We want our own six-axis arc welding robot, the hollow-arm kind with the torch cable inside the arm. Our customers weld racks, frames and farm gear in small batches, and cables hung outside keep catching on their fixtures. Plan on 1,500 a year, working two shifts in spatter and grinding dust.

It carries 6 kg and reaches 1446 mm from the base's turning axis to the wrist centre. The tool may load axes 4 and 5 with 10.5 N m each and axis 6 with 3.2 N m. I want at least 180 degrees a second on the first three axes and 360 on the wrist, 300 degrees of swing at the base and a full turn at the torch. Cable bundles are up to 45 mm thick. The front 450 mm of the arm has to go through a 220 mm wide gap. Seams should repeat within 0.1 mm. Keep it to 180 kg and IP54. It bolts down with four M16. Torch mounts need a 50 mm hole, a 62 h6 spigot 5 mm high, eight M4 on a 56 mm circle and a 4 mm pin hole at 22.5 degrees from a thread. It runs from our existing cabinet, which has six 200 V servo amplifiers. After a weekend switched off it must still know where it is, and it mustn't sag when power drops. If the controls fail at full speed, the first three axes must stop without cracking a casting.

Aim for a works cost of €7,000 without the cabinet. We're a machining and sheet-metal firm: no more than €15,000 of tooling for any one piece, and fitters build it by hand with a hoist and ordinary tools.

---

## What the tool asks of the arm

The 10.5 N m limit lets 60 N hang 175 mm from axis 5 (J5). That is 75 mm beyond a tool face that stands 100 mm from the wrist centre. The 3.2 N m limit puts the same load 53 mm off the flange's axis.

J2 has the hardest case, with the arm stretched level. With estimated link masses, weight and payload ask 484 N m of J2 and 131 N m of J3. Both are still to be tested.

## Splitting 1446 mm into links

The shoulder stands 160 mm ahead of J1, and the lower arm is 625 mm long. The forearm runs 200 mm above the elbow's axis and 630 mm forward, so √(200² + 630²) = 661 mm. The sum is 160 + 625 + 661 = 1446 mm.

| Choice | Taken | Alternative, and why it loses |
|---|---|---|
| J3 motor | At the elbow | On the turret with a parallel rod: saves 7.55 kg × 9.81 × 0.625 m = 46 N m at J2, which J2 can spare. It adds a rod and its bearings, and can't give the elbow's 235° of travel. |
| J6 motor | In the forearm, with belt and gears | Beside the flange: a 40 mm motor outside the 100 mm bearing makes that side 90 mm instead of 57.5, and hangs another 0.63 kg on J5. |
| Wrist motors | Across the forearm, 59 mm apart along it | End to end: 2 × 100 mm of motor plus 34 mm of belt and cover at each side is 268 mm, too wide for the gap. |
| Lower arm | Ductile iron | Aluminium: the same shell twists 170/70 = 2.4 times as far, and costs more per kilogram. |
| Large housings | Sand cast | Die cast: dies of this size go past the tooling limit. |

## Six drives against their loads

Rated torque is motor torque × ratio × efficiency, or the gearing's own limit where that is lower.

| Axis | Motor, ratio | Needs, N m | Rated / peak, N m | Speed, °/s |
|---|---|---|---|---|
| J1 | 850 W, 101 | No weight on a level floor | 436 / 1091 | 230 |
| J2 | 1300 W, 101 | 484 | 674 / 1685 | 200 |
| J3 | 850 W, 105 | 131 | 412 / 1029 | 230 |
| J4 | 400 W, 81 | 10.5, and a few more for wrist and fork | 43 / 62 | 430 |
| J5 | 100 W, 76.5 | 10.5, and about 2 for the wrist | 17 / 39 | 430 |
| J6 | 100 W, 31 | 3.2 | 8.8 / 16 | 630 |

The 850 W motor would give J2 only 5.39 × 101 × 0.8 = 436 N m, so J2 gets the 1300 W one and needs no balancer. A 400 W motor at J3 would give 107 N m, also too little.

J1 to J3 use cycloidal reducers, whose own main bearings carry the next link. J1 and J2 share one size. J4 and J5 use strain wave units that are greased for life. Every motor has an absolute encoder and a brake that holds at least the motor's rated torque. J2's is the tightest: 8.34 × 101 = 842 N m against 484.

## A clear hole from elbow to torch

J4's reducer has a 55 mm bore. A fixed tube of 53 mm outside and 50 mm inside runs through it, so the torch cable never touches the turning input. The forearm is a fork, and the cable passes between its prongs. The wrist's cheeks stand 54 mm apart, and the ring gear and tool flange have 50 mm bores.

J6's belt ends on the J5 axis. From there a bevel pair and a pinion turn the ring gear beside the hole. Both meshes are set to 0.015 mm of backlash. At the flange that is 0.015/38 + 0.015/12/5.59 = 0.0006 rad, or 0.06 mm at 100 mm from the axis, and 0.08 mm with 0.01 mm of run-out on the ring gear. An eccentric sleeve sets the pinion and shims set the bevels, which costs the fitter time but avoids a third strain wave unit.

Six M8 screws hold the fork to the J4 shaft. A 10 mm dowel takes the torque: 62 N m / 42 mm = 1.5 kN, or 19 MPa in shear.

## Iron below, aluminium above

The lower arm is a closed shell with 7 mm walls, cast over a core that stands in two windows. I estimate about 40 MPa at J1's peak torque, to be tested; the iron yields at 310 MPa. Base and turret are iron too, which serves the cost and not the mass. From the elbow outward the housings are aluminium, because J2 has to lift them.

| Pieces | Material | Process, and what it asks |
|---|---|---|
| Base, turret, lower arm | Ductile iron | Sand cast and machined: 1.1° or more of draft outside, 3 mm of stock on seats |
| Elbow, forearm, wrist body, connector box; near, far, case and junction covers | Aluminium A356 | Sand cast and machined: cored rooms with draft, milled joint faces |
| Bottom and neck covers, motor and battery hatches, hood, cable guard, tie plate | Steel DC01 | Laser cut, bent where needed; no dies |
| Connector plate, motor shield, motor plates, zero plates, lifting yoke | Mild steel S235 | Laser cut; bent, or drilled and tapped, where needed |
| J4 and J5 shafts, trunnion, pinion sleeve | Steel C45 | Turned; the seats of pressed-on bearing rings, and the sleeve's outside, ground |
| Pinion shaft, ring gear | 42CrMo4 | Turned, hobbed, teeth hardened |
| Tool flange | 42CrMo4 | Turned, then drilled |
| Torch tube; seal ring | Aluminium 6061-T6 | Turned from tube; milled from plate |
| J1 stop pin | Steel S355 | Turned, left soft |
| Battery board | FR4 | Circuit board |

Reducers, motors, bearings, belts, pulleys, bevel gears, seals and connectors are bought.

## Stopping when the controls fail

J2 and J3 meet crush buffers 1.5° past their range. At half its height the elastomer takes 14 J/cm³. J2's buffer, 32 × 48 mm, has 38.6 cm³ and takes 540 J against an estimated 470 J. J3's, 28 × 22 mm, takes 190 J against 164 J. J1 meets a soft 22 mm steel pin at 172°, which bends. Buffers and pin are renewed after a blow, so a failure should cost small parts and not a casting.

## Getting cables past moving joints

- **J1:** six cables run in a 40 mm spring sleeve, which rolls inside the base.
- **J2 and J3:** two trunks run outside the lower arm in a 34.5 mm conduit with loops 590 and 470 mm long. Clamps between them stop one loop feeding the other.
- **J4:** the wrist's four leads coil round the shaft, outside the torch bore.

The two base connectors differ in size, so their plugs can't be swapped. A lithium pack backs up the encoders.  J1's old grease drains through a hose to the connector plate.

## Building it and opening it again

1. Screw the J1 reducer to the turret and join it to the base. Drop in the stop pin, then the J1 motor.
2. Add the J2 reducer, lower arm and J2 motor.
3. Build the elbow aside with its J4 drive, and join it through the J3 reducer.
4. Screw on the fork, then fit the wrist, which is built aside, and the J5 and J6 motors.
5. Tighten the wrist belts along the motor plates' slots.
6. Feed in the tested harness; its holders, frame and conduit close round it from the side.

The J5 dowels have pull threads, so the wrist comes off without drilling. A hatch over the wrist motors gives access to their plugs.

## Check against the brief

| Target | Verdict |
|---|---|
| Reach 1446 mm | Met |
| Payload 6 kg | To be tested; J2 has 674 N m against an estimated 484 |
| Wrist loads 10.5, 10.5, 3.2 N m | Met when held still: 43, 17 and 8.8 rated; what J5 has left for acceleration is to be tested |
| 180 and 360°/s | Within the motors' speed limits, as the slowest are J2 at 200, J4 and J5 at 430; to be tested under load, since lifting the stretched arm at 200°/s takes 484 × 3.49 / 0.8 = 2.1 kW from J2's 1.3 kW motor for a moment |
| 300° swing, full torch turn | Met: 340° and 420° |
| 45 mm cable | It passes, as the narrowest bore is 50 mm; its bending and twisting at the ends of J5's and J6's travel are to be tested |
| No cables to catch on fixtures | Met in the forearm and wrist, missed behind them: the conduit's loops and the welding cable run outside the lower arm, and the cables of the J1 to J4 motors lie open on the turret and elbow; all need guards or an inside route |
| 220 mm gap | Met with the wrist straight: 185 mm over both covers, and nothing wider for 482 mm behind the tool face |
| Repeat within 0.1 mm | To be tested; J6's play can take 0.08 mm of it, so the other axes' share has to be worked out first |
| 180 kg | Missed: about 196 kg by estimate |
| IP54, two shifts in dust | To be tested |
| M16 bolts, torch mount | Met: four 18 mm holes; 50 mm bore, 62 h6 spigot 5 mm high, eight M4 on 56 mm, 4 mm pin hole 22.5° from a thread |
| Existing cabinet | Six 200 V motors suit its amplifiers' voltage; you must still tell us whether they give J2's 10.7 A (27 A peak), and whether the 2 kVA supply bears the 2.1 kW above |
| Keeps position over a weekend | Met: 5 Ah / 0.3 mA = 16,700 hours |
| Doesn't sag | To be tested; once shut, J2's brake holds 842 N m against an estimated 484, but how far the arm drops before that has to be worked out from the brakes' closing time |
| Overrun without a cracked casting | To be tested with power cut, at an estimated 165 MPa in the lower arm against 310; J1's lug, at 23 kN, is still to be worked out. Motors that keep driving can add 1685 × 24/128 = 316 J at J2 and 1029 × 11/100 = 113 J at J3, too much for the buffers, and J1's peak of 1091 N m overcomes its pin, which yields at about 800: the cabinet must be shown to cut power first, or the buffers and pin must grow |
| €7,000 | Not costed until castings and bought parts are quoted; iron castings, flat sheet lids, a shared reducer size and a geared J6 serve it |
| €15,000 tooling a piece | Not costed, as each pattern with its core boxes needs a price; patterns and laser cutting serve it |
| Hand assembly, 1,500 a year | To be tested on a first build, whose hours × 1,500 must fit your fitters' year |

The overweight is the price of cheap, stiff iron. To lose 16 kg, 16 / (1 − 2.7/7.1) = 26 kg of iron must become aluminium, so the base, which weighs more than that, must be cast in A356; its strength and stiffness, the pressure under J1's screw heads, its hold on J1's stop pin and its cost then have to be worked out again. The model that follows still has the iron base and the unguarded cables, and it can't be released until both are changed. J4's motor runs at 5,820 of its 6,000 rpm at full speed, which leaves little to gain there. J6 turns when J5 moves, and the controller must make up for it. The top two fork screws are awkward: a straight driver reaches them through plugged holes in the forearm, or an angled key through the hatch.

design.py (build123d, millimetres) builds the pieces and their assembly, and ends with product, the parts list, where each made piece names the folder of its shop programs. Its other words: bodies: what moves as one, the first standing still; joins: how the copies of a body hold; joints: a tree, each at 0 in the pose drawn; couples: gears, screws, belts and cables; cables: drawn only; order: each copy with the way it comes from, and how far; show: about six seconds of the product at work; stands: false if it is held, hung or bolted down; mounted: what a wall, door or bench holds; yearly: how many are made in a year; spec: the ratings, loads, sizes and flows of such a product; drives: what moves each axis; tools: tool points with their payload; unit: two parts of one bought reducer or screw. Part 1 of 5:

FILE: design.py
"""Six-axis hollow-arm welding robot, 6 kg at 1446 mm. It faces -y; the shoulder and elbow motors point to +x."""
import math
from bisect import bisect
from functools import cache
from itertools import accumulate
from typing import NamedTuple

from build123d import *


# ---------------------------------------------------------------- axes and pose
J2_Y, J2_Z = -160, 465  # shoulder axis, ahead of J1 and above the floor
ARM = 625  # J2 to J3
J4_Z, FORE = 200, 630  # J3 up to the forearm's line, and along it to the wrist centre
FLANGE = 100  # wrist centre to the tool face
POSE_J2, POSE_J3, POSE_J5 = -22, -7, 85  # positive leans forward and down
AT_ARM = Pos(0, J2_Y, J2_Z) * Rot(POSE_J2, 0, 0)
AT_ELBOW = AT_ARM * Pos(0, 0, ARM) * Rot(POSE_J3, 0, 0)
AT_FORE = AT_ELBOW * Pos(0, 0, J4_Z)
AT_WRIST = AT_FORE * Pos(0, -FORE, 0) * Rot(POSE_J5, 0, 0)
STOCK = 3  # left on castings wherever they are machined
DRAFT, CORE_DRAFT = 1.1, 1.5  # degrees on outside walls, and in pockets and cored rooms
# Radial bearings are C3. The inner ring is pressed on (k5) and the outer ring slides in its bore, so that 0.005 or more of clearance is left.
TIGHT, SNUG, SLIDING = 0.01, 0.004, 0.01  # interference of the large and the small inner rings; clearance of the outer rings
PLAY, WIDE_PLAY = 0.04, 0.08  # clearance of spigots to 100 across, and above

# Socket screws ISO 4762: pitch, head diameter, key, clearance hole. The head is as high as the thread is wide.
METRIC = {3: (0.5, 5.5, 2.5, 3.4), 4: (0.7, 7, 3, 4.5), 5: (0.8, 8.5, 4, 5.5), 6: (1, 10, 5, 6.6), 8: (1.25, 13, 6, 9), 10: (1.5, 16, 8, 11)}
DRILL_POINT = 140


# ---------------------------------------------------------------- features
# Along X a spot is (y, z), along Y (x, z), along Z (x, y). A way such as "-X" points out of the metal.
def sign(way):
    return -1 if way[0] == "-" else 1


def point(axis, level, spot=(0, 0)):
    u, v = spot
    return Vector({"X": (level, u, v), "Y": (u, level, v), "Z": (u, v, level)}[axis[-1]])


def heading(way):
    return point(way, sign(way))


def plane(axis, level):
    return {"X": Plane.YZ.offset(level), "Y": Plane.XZ.offset(-level), "Z": Plane.XY.offset(level)}[axis[-1]]


def facing(way, level, spot=(0, 0), toward=(1, 0)):
    """A place whose z points along way."""
    return Location(Plane(point(way, level, spot), x_dir=point(way, 0, toward), z_dir=heading(way)))


def polar(r, angle, at=(0, 0)):
    return at[0] + r * math.cos(math.radians(angle)), at[1] + r * math.sin(math.radians(angle))


def bolt_circle(pcd, n, start=0.0, at=(0, 0)):
    return [polar(pcd / 2, start + 360 * k / n, at) for k in range(n)]


def hexagon(across):
    return bolt_circle(across / math.cos(math.pi / 6), 6)


def corners(du, dv, at=(0, 0)):
    return [(at[0] + a * du, at[1] + b * dv) for a, b in ((1, 1), (-1, 1), (-1, -1), (1, -1))]


def oblong(u0, u1, v0, v1, r=0):
    return [(u0, v0, r), (u1, v0, r), (u1, v1, r), (u0, v1, r)]


def sector(radii, start, end, r=0, at=(0, 0)):
    """Corners of a block between two radii and two angles."""
    steps = math.ceil((end - start) / 20)
    angles = [start + (end - start) * k / steps for k in range(steps + 1)]
    return [(*polar(radius, a, at), r * (a in (angles[0], angles[-1]))) for radius, run in ((radii[1], angles), (radii[0], angles[::-1])) for a in run]


def outline(rim, grow=0.0):
    """A face through corners (u, v) or (u, v, radius), listed anticlockwise; grow offsets it."""
    pts, ends = [Vector(*c[:2]) for c in rim], []
    for k, c in enumerate(rim):
        a, b = (pts[k] - pts[k - 1]).normalized(), (pts[(k + 1) % len(pts)] - pts[k]).normalized()
        turn = math.atan2(a.cross(b).Z, a.dot(b))
        out = Vector(a.Y + b.Y, -a.X - b.X).normalized()
        p = pts[k] + out * (grow / math.cos(turn / 2))
        r = max(c[2] + math.copysign(1, turn) * grow, 1) if len(c) > 2 and c[2] else 0
        run = r * abs(math.tan(turn / 2))
        ends.append((p - a * run, p - out * math.copysign(r / math.cos(turn / 2) - r, turn), p + b * run))
    edges = []
    for k, (start, middle, end) in enumerate(ends):
        if (end - start).length > 1e-6:
            edges.append(Edge.make_three_point_arc(start, middle, end))
        if (ends[(k + 1) % len(ends)][0] - end).length > 1e-6:
            edges.append(Edge.make_line(end, ends[(k + 1) % len(ends)][0]))
    return Face(Wire(edges))


def prism(axis, rim, a, b, mode=Mode.ADD, grow=0.0, draft=0.0, edge=0.0):
    """Extrudes an outline along an axis from a to b, narrowing by draft; edge rounds the end at b."""
    face = plane(axis, a) * outline(rim, grow)
    with BuildPart() as lump:
        if draft:
            loft([face, plane(axis, b) * outline(rim, grow - flare(b - a, draft))], ruled=True)
        else:
            extrude(face, abs(b - a), dir=point(axis, b - a).normalized())
        if edge:
            fillet(lump.edges().group_by(Axis((0, 0, 0), point(axis, b - a)))[-1], edge)
    add(lump.part, mode=mode)


def flare(length, draft=DRAFT):
    return abs(length) * math.tan(math.radians(draft))


def tapered(axis, rim, root, tip, mode=Mode.ADD, grow=0.0, draft=DRAFT, edge=0.0):
    """Extrudes an outline that holds at the tip and widens by draft toward the root."""
    prism(axis, rim, root, tip, mode, grow + flare(tip - root, draft), draft, edge)


def parted(axis, rim, a, parting, b, mode=Mode.ADD, grow=0.0, draft=DRAFT, edge=0.0):
    """Extrudes an outline from a parting to a and to b, narrowing by draft both ways; edge rounds both ends."""
    with BuildPart() as lump:
        loft([plane(axis, level) * outline(rim, grow - flare(level - parting, draft)) for level in (a, parting, b)], ruled=True)
        if edge:
            ends = lump.edges().group_by(Axis((0, 0, 0), point(axis, 1)))
            fillet(ends[0] + ends[-1], edge)
    add(lump.part, mode=mode)


def post(size, r, mode=Mode.ADD, draft=DRAFT):
    """A drafted block along z. size: x0, x1, y0, y1 at its tip, then the levels of root and tip."""
    tapered("Z", oblong(*size[:4], r), *size[4:], mode, draft=draft)


def block(size, r=0, axis="Z", mode=Mode.ADD):
    """size: x0, x1, y0, y1, z0, z1; r rounds the edges that run along axis."""
    spans = [size[0:2], size[2:4], size[4:6]]
    along = spans.pop("XYZ".index(axis))
    prism(axis, oblong(*spans[0], *spans[1], r), *along, mode)


def turned(axis, profile, spots=((0, 0),), mode=Mode.ADD):
    """Revolves (diameter, level) or (diameter, level, corner radius) about an axis through each spot."""
    rim = [(p[0] / 2, *p[1:]) for p in profile]
    if sum(a[0] * b[1] - a[1] * b[0] for a, b in zip(rim, rim[1:] + rim[:1])) < 0:
        rim.reverse()
    with BuildPart() as lump:
        revolve(Plane.XZ * outline(rim), Axis.Z)
    add([lump.part.moved(facing("+" + axis[-1], 0, spot, polar(1, 17))) for spot in spots], mode=mode)


def rod(axis, d, a, b, spots=((0, 0),), mode=Mode.ADD, draft=0.0):
    turned(axis, [(0, a), (d, a), (d - 2 * flare(b - a, draft), b), (0, b)], spots, mode)


def boss(axis, d, root, tip, spots=((0, 0),), mode=Mode.ADD, draft=CORE_DRAFT):
    """A drafted rod that is d across at its tip."""
    rod(axis, d + 2 * flare(tip - root, draft), root, tip, spots, mode, draft)


class Seat(NamedTuple):
    """A round face or bore with its floor at level. inner: the hole already in the floor. lead: chamfer at the mouth of a fit."""
    way: str
    level: float
    d: float
    depth: float
    at: tuple = (0, 0)
    inner: float = 0
    lead: float = 0

    def cut(self):
        top, s = self.level + sign(self.way) * self.depth, sign(self.way)
        mouth = [(self.d, top - s * self.lead), (self.d + 2 * self.lead, top)] if self.lead else [(self.d, top)]
        turned(self.way, [(0, self.level), (self.d, self.level), *mouth, (0, top)], [self.at], Mode.SUBTRACT)


class Flat(NamedTuple):
    """A milled face at level, within (u0, u1, v0, v1), with corners of radius r."""
    way: str
    level: float
    within: tuple
    r: float
    depth: float = STOCK + 1

    def cut(self):
        prism(self.way, oblong(*self.within, self.r), self.level, self.level + sign(self.way) * self.depth, Mode.SUBTRACT)


class BackFace(NamedTuple):
    """A round face at level that looks away from way; it is cut through the bore in its middle. lead: chamfer between the two."""
    way: str
    level: float
    d: float
    bore: float
    at: tuple = (0, 0)
    depth: float = STOCK + 1
    lead: float = 0

    def cut(self):
        s = sign(self.way)
        rod(self.way, self.d, self.level, self.level - s * self.depth, [self.at], Mode.SUBTRACT)
        if self.lead:
            rod(self.way, self.bore + 2 * self.lead, self.level, self.level + s * 2 * self.lead, [self.at], Mode.SUBTRACT, draft=45)


class Holes(NamedTuple):
    """Holes that start at level: "drill", "ream", "tap" (depth of thread), "sink" (flat floor) or "notch" (flat floor, open to one side)."""
    way: str
    level: float
    spots: list
    d: float
    depth: float
    kind: str = "drill"
    fine: float = 0

    @property
    def pitch(self):
        return self.fine or METRIC[self.d][0]

    @property
    def pilot(self):
        """Diameter and full depth of the drill."""
        if self.kind == "tap":
            return round(self.d - self.pitch + 0.001, 1), self.depth + 2 * self.pitch
        return (round(self.d) - 0.2, self.depth + 1) if self.kind == "ream" else (self.d, self.depth)

    @property
    def profile(self):
        d, depth = self.pilot
        tip = 0 if self.kind in ("sink", "notch") or d > 25 else d / 2 / math.tan(math.radians(DRILL_POINT / 2))
        steps = dict.fromkeys([(0, 0), (self.d, 0), (self.d, self.depth), (d, self.depth), (d, depth), (0, depth + tip)])
        return [(across, self.level - sign(self.way) * down) for across, down in steps]

    def cut(self):
        turned(self.way, self.profile, self.spots, Mode.SUBTRACT)

    def threads(self):
        return [{"male": False, "d": self.d, "pitch": self.pitch, "from": tuple(point(self.way, self.level, s)), "to": tuple(point(self.way, self.level - sign(self.way) * self.depth, s))} for s in self.spots]


class SlantedTaps(NamedTuple):
    """Threads in faces that lean. The z of each place points out of the metal."""
    places: list
    m: int
    depth: float

    @property
    def hole(self):
        return Holes("+Z", 1, [(0, 0)], self.m, self.depth + 1, "tap")

    def cut(self):
        with BuildPart() as bore:
            turned("Z", self.hole.profile)
        add([bore.part.moved(place) for place in self.places], mode=Mode.SUBTRACT)


class Screws(NamedTuple):
    """A set of socket screws, heads toward way. level: the face of the tapped piece; grip: from there to the heads, or to their washers."""
    way: str
    level: float
    spots: list
    m: int
    length: float
    grip: float
    washer: float = 0

    @property
    def head(self):
        return self.level + sign(self.way) * self.grip

    @property
    def back(self):
        return ("+" if sign(self.way) < 0 else "-") + self.way[-1]

    def tapped(self):
        return Holes(self.way, self.level, self.spots, self.m, self.length - self.grip - self.washer + 2 * METRIC[self.m][0], "tap")

    def tapped_through(self, wall, behind=False):
        return Holes(self.back if behind else self.way, self.level - sign(self.way) * wall * behind, self.spots, self.m, wall + 2.5 * METRIC[self.m][0], "tap")

    def cleared(self, behind=False):
        return Holes(self.back if behind else self.way, self.level if behind else self.head, self.spots, METRIC[self.m][3], self.grip + 0.5)

    def sunk(self, d, depth):
        return Holes(self.way, self.head + sign(self.way) * depth, self.spots, d, depth, "sink")

    def places(self):
        return [facing(self.way, self.head + sign(self.way) * self.washer, spot) for spot in self.spots]


def machine(*features):
    for feature in features:
        feature.cut()


def core_out(features, mode=Mode.SUBTRACT):
    """Cast bores: each seat less its stock."""
    for seat in features:
        if isinstance(seat, Seat) and seat.depth > 2 * STOCK and seat.d > 30:
            s = sign(seat.way)
            floor = seat.level - s * 2 * STOCK if seat.inner >= seat.d else seat.level + s * STOCK
            rod(seat.way, seat.d - 2 * STOCK, seat.level + s * (seat.depth + 2 * STOCK + 2), floor, [seat.at], mode, draft=CORE_DRAFT)


def section(x, y0, y1, z0, z1, n, mid, slope):
    """A rounded outline across x, widest at mid; n is 2 for an ellipse and 6 for nearly square, above and below."""
    y, half, edges = (y0 + y1) / 2, (y1 - y0) / 2, []
    for high, power in zip((z1 - mid, z0 - mid), n):
        lean = min(slope * abs(high), 0.6 * half)
        turns = [k * math.pi / 400 for k in range(401)]
        rise = [abs(math.sin(t)) ** (2 / power) if 0 < k < 400 else 0 for k, t in enumerate(turns)]
        fine = [Vector(x, y + (half - lean * r) * math.copysign(abs(math.cos(t)) ** (2 / power), math.cos(t)), mid + high * r) for t, r in zip(turns, rise)]
        run = [0, *accumulate((b - a).length for a, b in zip(fine, fine[1:]))]
        spots = [(bisect(run, s := run[-1] * k / 16) - 1, s) for k in range(1, 16)]
        points = [fine[0], *(fine[i] + (fine[i + 1] - fine[i]) * ((s - run[i]) / (run[i + 1] - run[i])) for i, s in spots), fine[-1]]
        ways = [Vector(0, -lean, way * high).normalized() * (run[-1] / 16) for way in (1, -1)]
        edges.append(Edge.make_spline(points, ways, parameters=list(range(17)), scale=False))
    return Wire(edges)


def flowing(rows, at, count=24, draft=1.5):
    """Lofts rows (x, y0, y1, z0, z1, n above, n below, mid, and a draft if it differs), taken at even steps on curves that don't overshoot them."""
    rows = [(*row, draft)[:9] for row in rows]
    steps = [math.hypot(b[0] - a[0], max(abs(v - u) for u, v in zip(a[1:5], b[1:5]))) for a, b in zip(rows, rows[1:])]
    rates = [[(v - u) / h for u, v in zip(a, b)] for a, b, h in zip(rows, rows[1:], steps)]
    slopes = [rates[0], *([2 * p * q / (p + q) if p * q > 0 else 0 for p, q in zip(a, b)] for a, b in zip(rates, rates[1:])), rates[-1]]
    wires = []
    for i in range(count):
        s, k = i * sum(steps) / (count - 1), 0
        while k < len(steps) - 1 and s > steps[k]:
            s, k = s - steps[k], k + 1
        t, h = s / steps[k], steps[k]
        r = [(1 + 2 * t) * (1 - t) ** 2 * a + t * (1 - t) ** 2 * h * p + t * t * (3 - 2 * t) * b + t * t * (t - 1) * h * q for a, b, p, q in zip(rows[k], rows[k + 1], slopes[k], slopes[k + 1])]
        wires.append(at * section(*r[:5], r[5:7], r[7], math.tan(math.radians(r[8]))))
    return Solid.make_loft(wires)


UPWARD = Plane((0, 0, 0), x_dir=(0, 0, 1), z_dir=(-1, 0, 0))  # rows that rise along z: (z, y0, y1, -x near, -x far, ...)


def round_hull(r1, at, r2):
    """Corners of the outline round a circle r1 at the origin and a circle r2 at a spot."""
    base, spread = math.degrees(math.atan2(at[1], at[0])), math.degrees(math.acos((r1 - r2) / math.hypot(*at)))
    rim = []
    for centre, r, start, sweep in ((at, r2, base - spread, 2 * spread), ((0, 0), r1, base + spread, 360 - 2 * spread)):
        rim += [(*polar(r / math.cos(math.radians(sweep / 4)), start + sweep * k, centre), r) for k in (0.25, 0.75)]
    return rim


def along_rim(rim, inset, near):
    """Spots that lie inset from an outline, each next to a given place."""
    line = outline(rim, -inset).outer_wire()
    return [tuple(round(2 * v) / 2 for v in tuple(line.closest_points(Vertex(*p, 0))[0])[:2]) for p in near]


# ---------------------------------------------------------------- bought drives
class Cycloid(NamedTuple):
    """Two-stage cycloidal reducer with its own main bearings. z = 0 is the seat of the case flange; the output looks up."""
    od: float
    pcd: float
    m: int
    flange: float
    body: float
    rear: float
    out_d: float
    out_z: float
    out_pcd: float
    out_m: int
    motor_z: float
    ratio: int


LARGE = Cycloid(208, 192, 8, 22, 176, 22, 150, 50, 116, 10, -40, 101)  # J1 and J2, inside
SMALL = Cycloid(159, 147, 6, 18, 134, 20, 116, 43, 90, 8, -60, 105)  # J3, inside
CASE_SCREWS, OUTPUT_SCREWS = 16, 12
INPUT_GEAR_D, REDUCER_BORE, CAP_H = 40, 42, 7


class Servo(NamedTuple):
    """AC servo motor with brake and absolute encoder. z = 0 is the flange face; the shaft looks up."""
    frame: float
    length: float
    flange: float
    pilot: float
    pcd: float
    m: int
    shaft: float
    shaft_length: float
    torque: float
    peak: float
    rpm: int


SERVO_1300 = Servo(130, 188, 13, 110, 145, 8, 22, 45, 8.34, 20.85, 4500)  # J2
SERVO_850 = Servo(130, 162, 13, 110, 145, 8, 22, 45, 5.39, 13.5, 4500)  # J1 and J3
SERVO_400 = Servo(60, 138, 7, 50, 70, 5, 14, 30, 1.27, 3.81, 6000)  # J4
SERVO_100 = Servo(40, 100, 5, 30, 46, 4, 8, 25, 0.318, 0.954, 6000)  # J5 and J6
ENCODER_D, ENCODER_H, BRAKE_D, BRAKE_H, FINS_H, STATOR_D, ROUND_H = 80, 38, 118, 12, 28, 126, 40
KEY_W, KEY_TOP = 6, 13.5  # parallel key DIN 6885, 6 x 6
POWER_SOCKET, ENCODER_SOCKET = (65, 70), (41, 18)  # radius of the socket's face, and its distance from the motor's end
PLUG_D, PLUG_RISE, PLUG_REACH = 24, 28, 32
CORD, GROOVE_W, GROOVE_D, GROOVE_IN = 2, 2.6, 113.2, 1.4  # O-ring 110 x 2 on each large motor's pilot
SQUEEZED, OUTPUT_RING = 1.6, 44  # O-rings on each cycloidal reducer's spigot and output face keep its grease from the screws


def spigot_gland(way, level, reducer, at=(0, 0)):
    return Seat(way, level - sign(way) * GROOVE_W, reducer.body + 2 * SQUEEZED, GROOVE_W, at, reducer.body - 8, 0.3)


# Grease goes into each cycloidal reducer on one side and out on the other: one port lies beside the motor, the other in the middle of the output
GREASE_M, GREASE_PITCH, GREASE_R, GREASE_PLUG = 10, 1, 76, 8
OUTLET_M, OUTLET_PITCH, OUTLET_PLUG = 16, 1.5, 10


def output_gland(way, level, wall, at=(0, 0)):
    """The O-ring's recess, and the grease port through the wall behind it."""
    floor = level - sign(way) * SQUEEZED
    return [Seat(way, floor, OUTPUT_RING + 2 * CORD, SQUEEZED, at), Holes(way, floor, [at], OUTLET_M, wall + STOCK + 2 * OUTLET_PITCH, "tap", OUTLET_PITCH)]


class Buffer(NamedTuple):
    """Crush buffer of co-polyester elastomer, on a stud. At half its height it has taken 14 J for each cm3, and pushes with 50 MPa."""
    d: float
    h: float
    m: int
    stud: float


# J2 and J3 meet a buffer flat, just past each end of their range. It stops the stretched arm with 6 kg from full speed, and is then renewed.
#   J2 brings 285 J in the arm, 80 J in the rotor and 105 J by falling: 470 J against 540 J in 24 mm (11 degrees), at 40 kN.
#   J3 brings 67 J, 79 J and 18 J: 164 J against 190 J in 11 mm (6 degrees), at 31 kN.
# These forces put 130 MPa on the arm's dog and 165 MPa on its post (ductile iron yields at 310), and under 70 MPa on the turret's block and the elbow's dogs.
J2_BUFFER, J3_BUFFER, OVERRUN = Buffer(32, 48, 10, 10), Buffer(28, 22, 6, 7), 1.5
J1_RANGE, J2_RANGE, J3_RANGE = (-170, 170), (-90, 155), (-150, 85)


def behind_stop(r, stop, depth, at):
    """The spot at r and depth behind a stop (angle, turn), whose face lies in the radial plane at angle and looks anticlockwise (turn 1) or clockwise (-1)."""
    angle, turn = stop
    return polar(-turn * depth, angle + 90, polar(r, angle, at))


def buffer_seats(buffer, x, r, stops, at, lean):
    """The threads of a pair of buffers, in faces that lean with their draft."""
    places = [Location(Plane(point("X", x, behind_stop(r, stop, buffer.h, at)), x_dir=(1, 0, 0), z_dir=point("X", 0, polar(stop[1], stop[0] + 90)))) for stop in stops]
    return SlantedTaps([place * Rot(0, lean, 0) for place in places], buffer.m, buffer.stud + 1.5)


# Cables, by their outside diameters: power and brake of J1 and J2, of J3, of J4 (with its encoder), an encoder's, the two trunks to the elbow, and the four leads of the wrist
POWER_CABLE, J3_CABLE, J4_CABLE, ENCODER_CABLE, POWER_TRUNK, ENCODER_TRUNK, WRIST_CABLE = 13, 12, 10, 7, 15, 11, 6
# The trunks run in a two-part corrugated conduit. Ribs in a split fitting at each end and in two clamps on the lower arm stand in its grooves, so that
# neither loop feeds the other: 590 of it for J2 and 470 for J3, which need bend no tighter than R 104 over their ranges.
CONDUIT_D, CONDUIT_GROOVE, FITTING_D, FITTING_BORE, FITTING_FLANGE, FITTING_GRIP = 34.5, 33, 43, 30, 5, 20
TRUNK_WAYS = [(POWER_TRUNK, (-6, 0)), (ENCODER_TRUNK, (8, 0))]  # the strain relief in each fitting's flange
EARTH_LEAD, EARTH_TAG, EARTH_WASHER, EARTH_BARREL = 3.4, 0.8, 0.5, 2


class Belt(NamedTuple):
    """Round-tooth timing belt drive; the motor's pulley is the first."""
    pitch: float
    width: float
    teeth: int
    motor: int
    driven: int

    @property
    def radii(self):
        return [n * self.pitch / (2 * math.pi) for n in (self.motor, self.driven)]

    @property
    def centres(self):
        (r1, r2), c = self.radii, self.teeth * self.pitch / 2
        for _ in range(30):
            a = math.asin((r1 - r2) / c)
            c = (self.teeth * self.pitch - r1 * (math.pi + 2 * a) - r2 * (math.pi - 2 * a)) / (2 * math.cos(a))
        return c


BELT_J4, BELT_J5, BELT_J6 = Belt(5, 9, 90, 32, 52), Belt(3, 6, 230, 20, 30), Belt(3, 6, 205, 16, 60)
BELT_FORM = {3: (0.8, 0.38, 1.15, 2), 5: (1.17, 0.57, 1.95, 3.25)}  # HTD: back and land from the pitch line, tooth depth, groove width
PULLEY_RIM, PULLEY_HUBS, PULLEY_PLAY = 1.2, (7.5, 6), 1.3  # hubs: the motor's, and the driven one's, which clears the cast cover by 2.3
# The J6 pulley's hub is slit half through and along a radius, and its screw draws the bore's flat onto the shaft's
CLAMP_HUB_D, SLIT = 24, 0.5
HUB_SCREW = Screws("+Y", -SLIT / 2, [(-7, (BELT_J6.width + PULLEY_PLAY + PULLEY_HUBS[1]) / 2 + PULLEY_RIM + SLIT)], 3, 12, 5)
WAVE_RATIO = 50

# ---------------------------------------------------------------- base
FOOT = (-183, 183, -206, 181, 0, 22)
FOOT_DATUM = (-53, 53, -210, -190, 0, 22)
FOOT_BOLTS = [(x, y) for x in (-165, 165) for y in (-186, 163)]  # M16 into the floor
FOOT_DOWELS = [(x, y) for x in (-168, 168) for y in (-150, 126)]
BASE_PARTING, DRUM_TOP, DRUM_FLOOR, DRUM_BORE = 11, 181, 22, 296  # the bore at its top
DRUM = [(0, 10), (344, 10), (344, 22), (322, 22, 11), (317, 156, 2), (313, 159), (312, DRUM_TOP + STOCK), (0, DRUM_TOP + STOCK)]
DUST_SEAL = (296, 304, 5)  # bore, seat and depth of the ring whose lip runs under the turret
PEDESTAL_D, PEDESTAL_BORE, J1_OUT_Z = 164, 144, 165  # at their tops
TUNNEL = [(-94, 100), (94, 100), (94, 186, 8), (142, 214, 12), (142, 240.5), (-142, 240.5), (-142, 214, 12), (-94, 186, 8)]  # at the flange's top
TUNNEL_ROOM = [(-86, 105), (86, 105), (86, 190, 12), (123, 214, 12), (123, 250), (-123, 250), (-123, 214, 12), (-86, 190, 12)]  # at its roof
TUNNEL_ROOF, TUNNEL_TOP, TUNNEL_FLANGE_TOP = 130, 149, 172
TUNNEL_FLANGE = [(94, 186, 8), *TUNNEL[3:7], (-94, 186, 8)]
BASE_REAR, BOX_DEPTH, BOX_RIM, BOX_WALL = 238, 45, oblong(-143, 143, 4, 148, 10), 6
BASE_MARK, BASE_BOSS, BASE_PAD = sector((152, 158.2), 261, 279), (104, 128, 212, 236, 160, 182), (70, 92, 166, 192, 140, 165)
# J1's stop is a pin of soft steel that bends, and is then renewed. It yields at about 800 N m, so the 470 J of the stretched arm at full speed
# bend it by 34 degrees, with 23 kN on the turret's lug. With J1 at zero it is lifted out through a bay in the turret's tail, once the set screw in the tunnel is slackened
J1_STOP_AT, J1_STOP_D, J1_STOP_Z, J1_STOP_WAIST = (0, 176), 22, (106, 146, 194), (20, 116, 126)  # foot, root and top; the groove for the set screw
J1_STOP_BOSS, J1_STOP_ROOM = (-26, 26, 154, 202, 140, 96), (-32, 32, 160, 192)
J1_STOP_SCREW, J1_STOP_SCREW_LENGTH = Holes("+Y", J1_STOP_BOSS[3] + 1, [(0, sum(J1_STOP_WAIST[1:]) / 2)], 8, 20, "tap"), 16
J1_SEAT_Z = J1_OUT_Z + LARGE.out_z
J1_MOTOR_Z = J1_SEAT_Z - LARGE.motor_z
J1_OUTPUT = Screws("-Z", J1_OUT_Z, bolt_circle(LARGE.out_pcd, OUTPUT_SCREWS), 10, 35, 22)
BOTTOM_D, BOTTOM_Z, BOTTOM_T = 178, 7, 2  # leaves 15 of floor under the pedestal
BOTTOM_SCREWS = Screws("-Z", BOTTOM_Z, bolt_circle(166, 4, 45), 4, 10, BOTTOM_T)
# The harness passes J1 in a greased spring sleeve, which rolls between the drum's floor and the turret's underside. A holder grips sleeve and cables at each end
SLEEVE_D, HOLDER_SIZE, HOLDER_RISE, HOLDER_R, HOLDER_ANGLES = 40, (48, 20), 29, 120, (58, 52)
BASE_HOLDER = Screws("+Z", DRUM_FLOOR, [polar(HOLDER_R, HOLDER_ANGLES[0])], 6, 16, 3)
HOSE_D, HOSE_Z, J1_OUTLET_Z, UNION_AT, UNION_NUT = 10, 78, 143, (30, 28), 5  # J1's old grease drains through a hose to the connector plate
EARTH_BOSS, EARTH_SCREW = (40, 60, 220, BASE_REAR + STOCK, 18, 31), Screws("+Y", BASE_REAR, [(50, 24)], 5, 8, EARTH_TAG, EARTH_WASHER)  # on bare metal
PANEL_T, PANEL_Y = 4, BASE_REAR + BOX_DEPTH
BOX_SCREWS = Screws("+Y", BASE_REAR, [(x, z) for x in (-134, 0, 134) for z in (13, 139)], 5, 60, BOX_DEPTH + PANEL_T)
# Heavy-duty connectors: 16 B for power and 10 B for the encoders, so that their cables can't be swapped. Each lever looks away from the other.
SOCKETS, SOCKET_PITCHES, SOCKET_WIDTHS = [(96, 76), (30, 88)], (103, 83), (35, 43)  # the widths of the cut-out and of the flange
SOCKET_SCREWS = Screws("+Y", PANEL_Y + PANEL_T, [p for at, pitch in zip(SOCKETS, SOCKET_PITCHES) for p in corners(16, pitch / 2, at)], 4, 8, 4)
HATCH, HATCH_T = (-122, -8, 22, 130), 2
HATCH_SCREWS = Screws("+Y", PANEL_Y + PANEL_T, corners(51, 48, (-65, 76)), 4, 6, HATCH_T)
HATCH_IN = PANEL_Y + PANEL_T
BOARD_SIZE, BOARD_AT, BOARD_T, BOARD_LIFT, BOARD_PITCH = (80, 44), (-65, 94), 1.6, 6, (35.5, 17.5)
BOARD_HOLE, BOARD_LEADS, ENCODERS = 3.2, [(-23, -10), (10, 10)], 6  # where the battery and the backup cable plug in
BOARD_SCREWS = Screws("-Y", HATCH_IN - BOARD_LIFT, corners(*BOARD_PITCH, BOARD_AT), 3, 6, BOARD_T)
BATTERY_AT, BATTERY_SIZE = (-65, 52), (54, 32, 17)
BATTERY_SCREWS = Screws("-Y", HATCH_IN - BOARD_LIFT, [(BATTERY_AT[0] + u, BATTERY_AT[1]) for u in (-33, 33)], 3, 6, 2)
BASE_CUTS = [
    Flat("-Z", 0, (-225, 225, -250, 283), 40),
    Seat("-Z", BOTTOM_Z, BOTTOM_D + 1, BOTTOM_Z, inner=PEDESTAL_BORE),
    J1_OUTPUT.sunk(18, 4), Holes("-Z", J1_OUTLET_Z - 4, [(0, 0)], 25, 4, "sink"), BOTTOM_SCREWS.tapped(), BASE_HOLDER.tapped_through(DRUM_FLOOR, behind=True),
    Holes("-Z", 0, FOOT_BOLTS, 18, 23), Holes("-Z", 0, FOOT_DOWELS, 12, 23, "ream"),
    Seat("+Z", DRUM_TOP, 330, STOCK + 1, inner=DRUM_BORE - 4),
    Seat("+Z", J1_OUT_Z + 3, PEDESTAL_D + 4, STOCK + 1),
    Seat("+Z", J1_OUT_Z, LARGE.out_d + WIDE_PLAY, 3, lead=0.8),
    *output_gland("+Z", J1_OUT_Z, J1_OUT_Z - J1_OUTLET_Z), Seat("+Z", DRUM_TOP - DUST_SEAL[2], DUST_SEAL[1], DUST_SEAL[2], inner=DRUM_BORE - 4, lead=0.5),
    Flat("+Z", J1_STOP_Z[1], J1_STOP_ROOM, 10, TUNNEL_FLANGE_TOP - J1_STOP_Z[1] + 1), Seat("+Z", J1_STOP_Z[0], J1_STOP_D, J1_STOP_Z[1] - J1_STOP_Z[0], J1_STOP_AT, lead=0.5),
    Holes("+Z", J1_STOP_Z[0], [J1_STOP_AT], 11, 11),  # a pin that sticks is pushed up through this
    J1_OUTPUT._replace(grip=26).cleared(behind=True),
    Flat("+Y", BASE_REAR, (-170, 170, -25, 198), 25, 7), BOX_SCREWS.tapped(), EARTH_SCREW.tapped(), J1_STOP_SCREW, Holes("+Y", 88, [(0, HOSE_Z)], HOSE_D + 8, 17)]

# ---------------------------------------------------------------- turret
J2_AT = (J2_Y, J2_Z)
SKIRT_Z, SKIRT_R = 184, 158
BOWL = [(SKIRT_Z, 0, SKIRT_R), (200, 0, 162), (218, -2, 174), (300, -22, 180), (410, -53, 189)]  # height, centre's y, radius
BOWL_WALL, TURRET_FLOOR, DECK, SKIRT_BORE = 8, 227, 280, 298  # the mould is parted at the deck
BOWL_BACK = (217, -2, 174.4)  # behind the side pads the wall rises from this ring with draft
BOWL_RIM = [(-260, 398), (-228, 398, 8), (-160, 360, 200), (-60, DECK, 10), (200, DECK), (200, 440), (-260, 440)]
TAIL = [(20, 205), (138, 205, 10), (178, 250, 10), (178, DECK), (20, DECK)]
TAIL_X = (-150, 152)
STOP_BAY, ARM_BAY = (-28, 28, 162, 200), (-153, -96, 60, 200, 262)  # room to lift J1's stop pin out, and for the lower arm at the end of its buffer's stroke
CHEEK_D, J2_SEAT_X = 212, -50
J2_MOTOR_X = J2_SEAT_X - LARGE.motor_z
CHEEK_LEG = [(-172, 222), (-69, 222), (-73.5, 440), (-254, 440), (-226, 360, 200)]
CHEEK_POCKET = [(-166, 262, 12), (-88, 262, 12), (-88, 310, 12), (-187, 310, 12)]
ZERO_LUG = (-26, -10, -190, -136, 560, 606)
J2_DOG_X, J2_DOG_R, J2_DOG_ANGLES = -48, (111, 144), (46.5, 65.5)  # on the lower arm; it swings between the turret's two buffers
J2_BUFFER_X, J2_BUFFER_R, J2_BLOCK_X, J2_BLOCK_R, J2_BLOCK_Z = -64, 128, (-40, -82), (109, 146), 317
J2_STOPS = [(J2_DOG_ANGLES[1] + J2_RANGE[1] + OVERRUN, -1), (J2_DOG_ANGLES[0] + J2_RANGE[0] - OVERRUN, 1)]
J2_SEATS = [(*behind_stop(r, stop, J2_BUFFER.h, J2_AT), 2) for stop in J2_STOPS[::-1] for r in J2_BLOCK_R[::-stop[1]]]
J2_BLOCK = [(-222, J2_BLOCK_Z, 4), (-102, J2_BLOCK_Z, 4), *J2_SEATS]  # one block across the cheek's leg carries both buffers
J2_BUFFERS = buffer_seats(J2_BUFFER, J2_BUFFER_X, J2_BUFFER_R, J2_STOPS, J2_AT, -DRAFT)
SPARE_LUG = (-65, -38, -246, -198, 317, 344)  # for a stop that limits the range, which the user fits
FRONT_BOSS = [(-188, 242, 4), (-188, 212, 12), (-150, 198), (-110, 198), (-110, 242)]
J1_LUG, J1_LUG_HALF = [(-183, 180, 2), (-165, 180), (-165, 187), (-152, 187), (-152, 214), (-170, 214), (-183, 198, 6)], 13  # meets the stop pin at 172 degrees
J1_DOG, J1_DOG_TAP = (126, 142, 96, 226, 217, 203), Holes("+Z", 217, [(134, 212)], 6, 16, "tap")
SIDE_PAD, SIDE_PAD_X = (-66, 18, 202, DECK), 182
YOKE_Y, YOKE_T, YOKE_Z, YOKE_BEND = 75, 8, 283, 12
YOKE_POSTS = [(70, 149, 73, 116, 222, YOKE_Z + STOCK), (-94, -64, 84, 116, 222, YOKE_Z + STOCK)]
TAIL_POST, TAIL_CORNER = (100, 136, 124, 158, 222, 315), (134, 151, 152, 177, 222, 296)
TAIL_TAPS = Holes("+X", TAIL_X[1], [(88, 254), (165, 286)], 8, 11, "tap")
HOLDER_POST, HOLDER_POST_D = polar(HOLDER_R + 11, HOLDER_ANGLES[1]), 42
TURRET_HOLDER = Screws("-Z", SKIRT_Z, [polar(HOLDER_R, HOLDER_ANGLES[1])], 6, 16, 3)
HOOD_X, HOOD_Y, HOOD_Z, HOOD_LIP, HOOD_T = (-56, 58), (120, 181), (284, 358), 326, 2
HOOD_SCREWS = Screws("+Z", HOOD_Z[1] - HOOD_T, [(-42, 158), (42, 158)], 6, 12, HOOD_T)
TIE_PLATE, TIE_SLOTS = oblong(6, HOOD_X[1], 276, 322, 2), [(x, 280) for x in (14, 24, 48)]  # the J2 motor's leads are tied to it
TIE_SCREWS = Screws("-Y", HOOD_Y[0] + HOOD_T, [(36, 290), (36, 316)], 4, 10, 2 * HOOD_T)
YOKE_SCREWS = Screws("+Z", YOKE_Z, [(104, 106), (136, 106), (-79, 106)], 10, 25, YOKE_T)
# The harness comes up through a window that passes its plugs, and a split frame closes round the six cables afterwards
FRAME_AT, FRAME_SIZE, FRAME_WINDOW = (0, 124), (118, 40, 12), (86, 32)
FRAME_WAYS = [(POWER_CABLE, (6, -5)), (ENCODER_CABLE, (-7, -7)), (POWER_CABLE, (22, -5)), (ENCODER_CABLE, (36, -5)), (POWER_TRUNK, (-19, 7)), (ENCODER_TRUNK, (-35, -2))]  # J1, J2 and the trunks
FRAME_SCREWS = Screws("+Z", TURRET_FLOOR, [(x, FRAME_AT[1]) for x in (-51, 51)], 6, 20, FRAME_SIZE[2])
# The conduit starts outside the tail's far wall and points forward, in the plane of its loop. The trunks are laid into a notch that is open at the top
GLAND_X, GLAND_AT, GLAND_BEND, GLAND_NOTCH, GLAND_PAD = -163, (152, 254), 42, 36, (98, 188, 218, 291)
GLAND_PITCH = 26
GLAND_FEED = (GLAND_X, TAIL_X[0] + BOWL_WALL - 1, GLAND_AT[0] - GLAND_NOTCH / 2 + STOCK, GLAND_AT[0] + GLAND_NOTCH / 2 - STOCK, ARM_BAY[4] - 1, GLAND_PAD[3] + 1)  # feeds the pad as it freezes, and is milled away with the notch
GLAND_SCREWS = Screws("-X", GLAND_X, corners(GLAND_PITCH, GLAND_PITCH, GLAND_AT), 5, 12, FITTING_FLANGE)
TURRET_EARTH = Screws("-X", GLAND_X, [(104, 283)], 5, 8, EARTH_TAG, EARTH_WASHER)  # on bare metal
DRAIN = Holes("+Z", TURRET_FLOOR + 1, [(-124, 132)], 10, 23.5)  # lets water out of the open turret, clear of the drum
TROUGH_DRAIN = Holes("+X", 174, [(SIDE_PAD[1] + 10, TURRET_FLOOR + 4)], DRAIN.d, 14)  # behind the side pad; empties the trough between the cheek's leg and the yoke's post
J1_CASE = Screws("-Z", J1_SEAT_Z, bolt_circle(LARGE.pcd, CASE_SCREWS, 11.25), 8, 35, LARGE.flange)
J2_CASE = Screws("-X", J2_SEAT_X, bolt_circle(LARGE.pcd, CASE_SCREWS, 11.25, J2_AT), 8, 35, LARGE.flange)
J1_MOTOR_TURN = -10  # brings the front screw out from under the cheek
J1_MOTOR = Screws("+Z", J1_MOTOR_Z, bolt_circle(SERVO_850.pcd, 4, 45 + J1_MOTOR_TURN), 8, 25, SERVO_850.flange)
J2_MOTOR = Screws("+X", J2_MOTOR_X, bolt_circle(SERVO_1300.pcd, 4, 45, J2_AT), 8, 25, SERVO_1300.flange)
J1_GREASE = Holes("-Z", J1_SEAT_Z + 24, [polar(GREASE_R, J1_MOTOR_TURN)], GREASE_M, 19, "tap", GREASE_PITCH)
J2_GREASE = Holes("-X", J2_SEAT_X + 24, [polar(GREASE_R, 90, J2_AT)], GREASE_M, 19, "tap", GREASE_PITCH)
J2_MARK = Screws("+X", ZERO_LUG[1], [(-163, 580), (-163, 596)], 4, 12, 5)
TURRET_CUTS = [
    Seat("-Z", J1_SEAT_Z, LARGE.od + 4, STOCK + 1, inner=LARGE.body - 8), Seat("-Z", SKIRT_Z, HOLDER_POST_D + 2, STOCK + 1, HOLDER_POST),
    Seat("-Z", J1_SEAT_Z + 24, LARGE.body + WIDE_PLAY, 24, inner=102), spigot_gland("-Z", J1_SEAT_Z, LARGE),
    Seat("-Z", SKIRT_Z, 2 * SKIRT_R + 3, STOCK + 1, inner=SKIRT_BORE - 4),
    Seat("-Z", J1_MOTOR_Z + 4, SERVO_850.pilot + WIDE_PLAY, 20, inner=111),
    BackFace("-Z", J1_MOTOR_Z, 174, SERVO_850.pilot + WIDE_PLAY, lead=0.5), BackFace("-Z", J1_MOTOR_Z - GROOVE_IN - GROOVE_W, GROOVE_D, SERVO_850.pilot, depth=GROOVE_W),
    J1_GREASE, J1_CASE.tapped(), J1_MOTOR.tapped_through(16, behind=True), TURRET_HOLDER.tapped(),
    Flat("-Z", TURRET_FLOOR + 1, (-FRAME_WINDOW[0] / 2, FRAME_WINDOW[0] / 2, FRAME_AT[1] - FRAME_WINDOW[1] / 2, FRAME_AT[1] + FRAME_WINDOW[1] / 2), 9.2, 14), FRAME_SCREWS.tapped_through(TURRET_FLOOR - J1_SEAT_Z, behind=True),
    Flat("-X", GLAND_X, (72, 214, 192, 317), 25, 5), Flat("-X", TAIL_X[0] + BOWL_WALL + 3, (GLAND_AT[0] - GLAND_NOTCH / 2, GLAND_AT[0] + GLAND_NOTCH / 2, GLAND_AT[1] - GLAND_NOTCH / 2, 304), 12, 24),
    GLAND_SCREWS.tapped_through(10), TURRET_EARTH.tapped_through(10),
    Seat("-X", J2_SEAT_X, CHEEK_D + 2, 23, J2_AT, LARGE.body - 8),
    Seat("-X", J2_SEAT_X + 24, LARGE.body + WIDE_PLAY, 24, J2_AT, 102), spigot_gland("-X", J2_SEAT_X, LARGE, J2_AT),
    Seat("-X", J2_MOTOR_X + 4, SERVO_1300.pilot + WIDE_PLAY, 20, J2_AT, 111),
    BackFace("-X", J2_MOTOR_X, 176, SERVO_1300.pilot + WIDE_PLAY, J2_AT, lead=0.5), BackFace("-X", J2_MOTOR_X - GROOVE_IN - GROOVE_W, GROOVE_D, SERVO_1300.pilot, J2_AT, GROOVE_W),
    J2_GREASE, J2_CASE.tapped(), J2_MOTOR.tapped_through(16, behind=True),
    Flat("+X", SIDE_PAD_X, (-94, 46, 176, 306), 25, 5.5), Holes("+X", SIDE_PAD_X, corners(32, 26, (-24, 243)), 8, 12, "tap"), TAIL_TAPS,
    Flat("+X", ZERO_LUG[1], (-182, -144, 570, 616), 6), J2_MARK.tapped(),
    Flat("+Z", YOKE_Z, (62, 160, 62, 121), 6), Flat("+Z", YOKE_Z, (-104, -53, 62, 121), 6), YOKE_SCREWS.tapped(),
    Flat("+Z", HOOD_SCREWS.level, (-62, 62, 140, 176), 10), HOOD_SCREWS.tapped(), J1_DOG_TAP, DRAIN, TROUGH_DRAIN]
YOKE_KNEE, YOKE_HEEL = YOKE_Z + YOKE_T + YOKE_BEND, YOKE_Y + YOKE_T + YOKE_BEND
YOKE = [(-95, YOKE_KNEE), (-63, YOKE_KNEE), (-60, 415, 14), (20, 415, 30), (60, 383, 20), (82, 380, 14), (86, YOKE_KNEE), (119, YOKE_KNEE), (136, 363, 60), (136, 439, 10), (0, 460, 60), (-95, 450, 10)]
YOKE_EYES, YOKE_EYE_D = [(118, 421), (-74, 428)], 20
YOKE_FEET = [[(86, YOKE_HEEL), (119, YOKE_HEEL), (119, YOKE_HEEL + 1), (148, YOKE_HEEL + 1, 4), (148, 118, 4), (86, 118, 4)], [(-95, YOKE_HEEL), (-63, YOKE_HEEL), (-63, 118, 4), (-95, 118, 4)]]

# ---------------------------------------------------------------- lower arm: z runs from J2 to J3
ARM_PARTING, HUB_R, HEAD_R = 108, 90, 65
ARM_ROWS = [(0, -HUB_R, HUB_R, 94, 157), (40, -83, 96, 94, 157), (85, -60, 104, 95, 157), (150, -27, 110, 98, 156), (230, 0, 114, 101, 153), (340, 4, 120, 101, 150),
            (420, -2, 122, 100, 144), (500, -30, 114, 90, 132), (570, -58, 90, 76, 121), (ARM, -HEAD_R, HEAD_R, 72, 118)]  # z, front, rear, near and far face from the middle plane
ARM_FULL = (6, 9)
J2_OUT_X, J3_SEAT_X = J2_SEAT_X - LARGE.out_z, -35
J3_OUT_X, J3_MOTOR_X = J3_SEAT_X - SMALL.out_z, J3_SEAT_X - SMALL.motor_z
ARM_WALL, ARM_CORE_FULL = 7, (5, 5)  # a closed shell of 220 kN m/rad in twist, with 40 MPa at J1's peak torque
ARM_WINDOWS, ARM_WINDOW_D, ARM_WINDOW_X, ARM_COLLAR, ARM_PRINT_X = [(60, 236), (74, 415)], 52, -113, (62, -117), -60  # the core stands in these, and sunk caps shut them
ARM_CORE_ENDS = [(-90, 96), (28, 96, 12), (50, 134, 12), (140, 128), (140, 522), (36, 522, 10), (26, 552, 10), (-90, 552)]  # hub and head are solid as far as their stops
J2_DOG = sector(J2_DOG_R, *J2_DOG_ANGLES, 3)
J3_BLOCK_X, J3_BLOCK, J3_PAD_X, J3_PAD = -54, oblong(46, 90, 466, 540, 4), -44, oblong(56, 88, 480, 540, 4)
J3_STOPS, J3_BUFFER_X, J3_BUFFER_R, J3_LUG_R = [(-68, -1), (-28, 1)], -21, 100, (84, 116)  # a post on the block carries both buffers, and the elbow has a dog for each
J3_POST = [(*behind_stop(r, stop, J3_BUFFER.h, (0, ARM)), 2) for stop in J3_STOPS for r in J3_LUG_R[::-stop[1]]]
J3_POST_X, J3_POST_ROOT = (-40, -7), [(44, 523, 4), (84, 523, 4), (96, 547, 4), (96, 556, 4), (66, 574, 4), (44, 557, 4)]
J3_BUFFERS = buffer_seats(J3_BUFFER, J3_BUFFER_X, J3_BUFFER_R, J3_STOPS, (0, ARM), DRAFT)
CLIP_X, CLIP_TAPS = -163, Holes("-X", -163, [(88, 148), (100, 410)], 8, 8, "tap")  # for the clips of the user's welding cable and hoses

CLAMP_X, CLAMP_Y, CLAMPS_Z, CLAMP_SIZE, CLAMP_PITCH = -154, 56, (256, 292), (76, 20, 20), 60  # each half of the conduit's two clamps, under the guard
GUARD_Y, GUARD_Z, GUARD_CROWN, GUARD_T, GUARD_R = (6, 106), (236, 336), (243, 314), 2, 10
GUARD_X = (-150, CLAMP_X - 2 * CLAMP_SIZE[2] - GUARD_T)
GUARD_SCREWS = Screws("-X", CLAMP_X, [(CLAMP_Y + u * CLAMP_PITCH / 2, z) for u in (-1, 1) for z in CLAMPS_Z], 5, 50, CLAMP_X - GUARD_X[1])  # they draw the clamps shut
ARM_EARTH = Screws("-X", -158, [(88, 214)], 5, 8, EARTH_TAG, EARTH_WASHER)  # on bare metal
J2_OUTPUT = Screws("-X", J2_OUT_X, bolt_circle(LARGE.out_pcd, OUTPUT_SCREWS), 10, 35, 20)
J3_OUTPUT = Screws("-X", J3_OUT_X, bolt_circle(SMALL.out_pcd, OUTPUT_SCREWS, 0, (0, ARM)), 8, 30, 18)
J3_MARK = Screws("+X", J3_PAD_X, [(72, 488), (72, 504)], 4, 12, 5)
MARK_SIZE = (30, 32, 5)
ARM_CUTS = [
    Seat("+X", J2_OUT_X + 3, LARGE.body + 10, STOCK + 1),
    Seat("+X", J2_OUT_X, LARGE.out_d + WIDE_PLAY, 3, lead=0.8),
    *output_gland("+X", J2_OUT_X, J2_OUTPUT.grip),
    Seat("+X", J3_OUT_X + 3, SMALL.body + 6, STOCK + 1, (0, ARM)),
    Seat("+X", J3_OUT_X, SMALL.out_d + WIDE_PLAY, 3, (0, ARM), lead=0.8),
    *output_gland("+X", J3_OUT_X, J3_OUTPUT.grip, (0, ARM)),
    *(Seat("+X", ARM_WINDOW_X, ARM_WINDOW_D, 15, at, ARM_WINDOW_D - 8) for at in ARM_WINDOWS),
    Flat("+X", J3_PAD_X, (46, 98, 470, 521), 10), J3_MARK.tapped(),
    Flat("+X", -ARM_PARTING - 16, (-26, 26, -HUB_R - 22, -HUB_R + 1.5), 10, 32),  # takes off the stub of the gate
    Seat("-X", J2_OUTPUT.head, 140, 38), J2_OUTPUT.cleared(),
    Seat("-X", J3_OUTPUT.head, 108, 26, (0, ARM)), J3_OUTPUT.cleared(),
    Flat("-X", CLAMP_X, (-10, 122, 232, 330), 25), GUARD_SCREWS.tapped(), Seat("-X", ARM_EARTH.level, 26, STOCK + 0.5, ARM_EARTH.spots[0]), ARM_EARTH.tapped(),
    *(Seat("-X", CLIP_X, 26, STOCK + 1, at) for at in CLIP_TAPS.spots), CLIP_TAPS]

# ---------------------------------------------------------------- elbow: origin on J3
J4_AT = (0, J4_Z)
ELBOW_HUB_D, ELBOW_SQUARE = 162, oblong(-70, 70, -76, 70, 16)
ELBOW_LUGS = [[(-26, -72), (22, -102, 3), (40, -102, 3), (46, -72)], [(56, -70), (76, -71, 3), (77, -53, 3), (56, -44)]]
ELBOW_STUB = (15, 70, 90, [(12, -63)])  # a round stub on the rear lug
ELBOW_SQUARE_X = J3_POST_X[1] + 4  # the arm's post passes beside the square
FRONT_DOG, REAR_DOG, ELBOW_DOG_R = J3_STOPS[0][0] - J3_RANGE[1] - OVERRUN, J3_STOPS[1][0] - J3_RANGE[0] + OVERRUN, (76, 114)  # the angles of their faces
ELBOW_DOGS = [(sector(ELBOW_DOG_R, FRONT_DOG - 24, FRONT_DOG, 3), J3_MOTOR_X - 2), (sector(ELBOW_DOG_R, REAR_DOG, REAR_DOG + 28, 3), 8)]
NECK = [(-54, -56, 10, -23, 33, 4), (0, -122, 10, -27, 34, 3.5), (45, -161, -20, -31, 35, 3.2), (80, -191, -62, -35, 37, 3), (110, -215, -104, -42, 42, 3), (140, -230, -113, -53, 53, 3.2), (172, -232, -114, -64, 64, 3.5)]
NECK_BOSS_AT, NECK_BOSS_D, NECK_BOSS_X, NECK_HOLE_D, NECK_COVER_T = (-102, 30), 66, 42, 42, 2
NECK_SCREWS = Screws("+X", NECK_BOSS_X, bolt_circle(54, 4, 15, NECK_BOSS_AT), 4, 8, NECK_COVER_T)
BARREL_FRONT, CASE_Y, CASE_PLATE, CASE_DEPTH = -234, -102, 8, 62
BARREL = [(0, BARREL_FRONT - STOCK), (150, BARREL_FRONT - STOCK), (156, -140, 60), (168, CASE_Y - 4), (0, CASE_Y - 4)]
J4_SEAT_Y, J4_OUT_Y, J4_IN_Y = -112, -151, -86.5
J4_WAVE = dict(od=150, flange=12, body=124, front=34, rear=112, out_d=104, bore=55, in_d=70)
J4_BELT_Y = J4_IN_Y - 2 + PULLEY_RIM + (BELT_J4.width + PULLEY_PLAY) / 2
J4_MOTOR_AT = polar(BELT_J4.centres, -6, J4_AT)
CASE_RIM = [(u, v + J4_Z, r) for u, v, r in round_hull(90, polar(BELT_J4.centres, -6), 52)]
J4_BEARING, J4_SEAL, TUBE_SEAL, TUBE_SEAL_Z = (105, 130, 13), (100, 130, 12), (52, 62, 8), 149
J4_BEARING_Y, CHAMBER_D, CHAMBER_Y = -208, 138, (-201, -133)
# The wrist's four leads are bonded side by side, and coil three times round the J4 shaft like a clock spring, inside a slippery liner. The coil is 930 long:
# at one end of J4's range the shaft takes up 890, and at the other the chamber holds 970. Degrees along it, and its radius there
COIL_Y, COIL_START, COIL, LINER_T, LINER_Y = -170, 150, [(0, 62), (728, 49), (850, 35), (1040, 34.5), (1088, 37)], 1, (-196, -162)
JUNCTION, JUNCTION_X = [(-198, 100, 55), (-106, 100, 14), (-106, 272, 14), (-198, 272, 14)], -158
CONDUIT_AT, CONDUIT_LEAN, FITTING, TRUNK_WAY = (-131, -118, 112), 35, (52, 56, 33), 32  # the boss for the conduit's fitting; the trunks' plugs pass its bore end on
AT_FITTING = Pos(*CONDUIT_AT) * Rot(CONDUIT_LEAN, 0, 0)
FITTING_SCREWS = Screws("-Z", -FITTING[2], corners(20.5, 22.5), 4, 12, FITTING_FLANGE)
FITTING_TAPS = SlantedTaps([AT_FITTING * facing("-Z", FITTING_SCREWS.level, at) for at in FITTING_SCREWS.spots], FITTING_SCREWS.m, 9)
WRIST_WINDOW, GROMMET_AT, GROMMET_D = oblong(-191, -159, 176, 226, 8), (-85, 126), 28
GROMMET_WAYS = [(J3_CABLE, (-5, 2)), (ENCODER_CABLE, (1.5, -7.5)), (J4_CABLE, (6.5, 2.5))]
# Two double-deck terminal blocks stand side by side: 2 x 12 poles at 5.08 for power, brakes and earth, and 2 x 16 at 3.5 for the encoders and their screens
TERMINAL_X, TERMINAL_Z, TERMINAL_EARS, TERMINALS_Y, TERMINAL_SIZES = -92, 208, 38, (-130, -149), [(66, 22, 26), (60, 14, 20)]
TERMINAL_SCREWS = Screws("-X", TERMINAL_X, [(y, TERMINAL_Z + v * TERMINAL_EARS) for y in TERMINALS_Y for v in (-1, 1)], 4, 12, 4)
TERMINAL_PADS = [(-155, -123, z - 6, z + 6) for z in (TERMINAL_Z - TERMINAL_EARS, TERMINAL_Z + TERMINAL_EARS)]
LEAD_CLAMP_AT, LEAD_PAD = (-169, 158), (-182, -142, 150, 167)  # grips the wrist's leads where their coil begins
LEAD_CLAMP_SCREW = Screws("-X", TERMINAL_X, [(-149, LEAD_CLAMP_AT[1])], 4, 16, 10)
FEEDER_Y, FEEDER_TAPS = -92, Holes("+Y", -92, corners(12, 30, (-130, 208)), 8, 12, "tap")  # for the bracket of the user's wire feeder
SHIELD_T, SHIELD_X, SHIELD_Z, SHIELD_Y = 3, (91, 161), (138, 214), (-248, -112)
SHIELD_LUG, SHIELD_TAB_Z = (SHIELD_X[1] - 11, SHIELD_X[1], -128, -108), 150
SHIELD_HOLE, SHIELD_HOLE_D = (J4_MOTOR_AT[0], -156), 26  # the motor's plug stands in it
PLATE_T, J4_PLATE_T = 4, 5
J3_CASE = Screws("-X", J3_SEAT_X, bolt_circle(SMALL.pcd, CASE_SCREWS, 11.25), 6, 30, SMALL.flange)
J3_MOTOR = Screws("+X", J3_MOTOR_X, bolt_circle(SERVO_850.pcd, 4, 45), 8, 30, SERVO_850.flange)
J4_CASE = Screws("+Y", J4_SEAT_Y, bolt_circle(138, 12, 15, J4_AT), 5, 20, J4_WAVE["flange"])
J4_PLATE = Screws("+Y", CASE_Y, [(J4_MOTOR_AT[0], J4_MOTOR_AT[1] + v) for v in (-37, 37)], 4, 12, J4_PLATE_T)
J4_PLATE_RIM = [(s * u, s * v, r) for s in (1, -1) for u, v, r in ((35, 33.5, 6), (16, 33.5, 3), (9, 44.5, 3), (-9, 44.5, 3), (-16, 33.5, 3), (-35, 33.5, 6))]  # shuts the motor's window
J4_MOTOR = Screws("-Y", CASE_Y, bolt_circle(SERVO_400.pcd, 4, 45, J4_MOTOR_AT), 5, 12, SERVO_400.flange)
COVER_WALL, COVER_INSET, COVER_SCALLOP = 4, 5, 11
CASE_SCREWS_SET = Screws("+Y", CASE_Y, along_rim(CASE_RIM, COVER_INSET, [(170, 184), (70, 270), (-20, 290), (-90, 235), (-85, 160), (-10, 110), (65, 125)]), 4, 16, 8)
JUNCTION_SCREWS = Screws("-X", JUNCTION_X, along_rim(JUNCTION, COVER_INSET, [(-198, 158), (-198, 272), (-106, 272), (-106, 150), (-150, 100)]), 4, 12, 5)
JUNCTION_COVER_H = 12
SHIELD_SCREWS = Screws("+X", SHIELD_X[1] - SHIELD_T, [(-120, 174), (-120, 202)], 4, 10, SHIELD_T)
TUBE_SCREWS = Screws("+Y", CASE_Y + CASE_DEPTH, bolt_circle(66, 4, 45, J4_AT), 4, 12, 4)
J3_GREASE = Holes("+Y", ELBOW_SQUARE[1][0], [(13, 22)], GREASE_M, 24, "tap", GREASE_PITCH)
HUB_TAPS = Holes("-Z", ELBOW_SQUARE[0][1] - 0.5, [(10, -40)], 5, 8, "tap")  # for a clip of the user's
J4_BEARING_SEAT = Seat("-Y", J4_BEARING_Y + 1, J4_BEARING[1] + SLIDING, J4_BEARING_Y + 1 - BARREL_FRONT, J4_AT, 116, 0.8)  # the reducer locates the shaft, and this ring floats
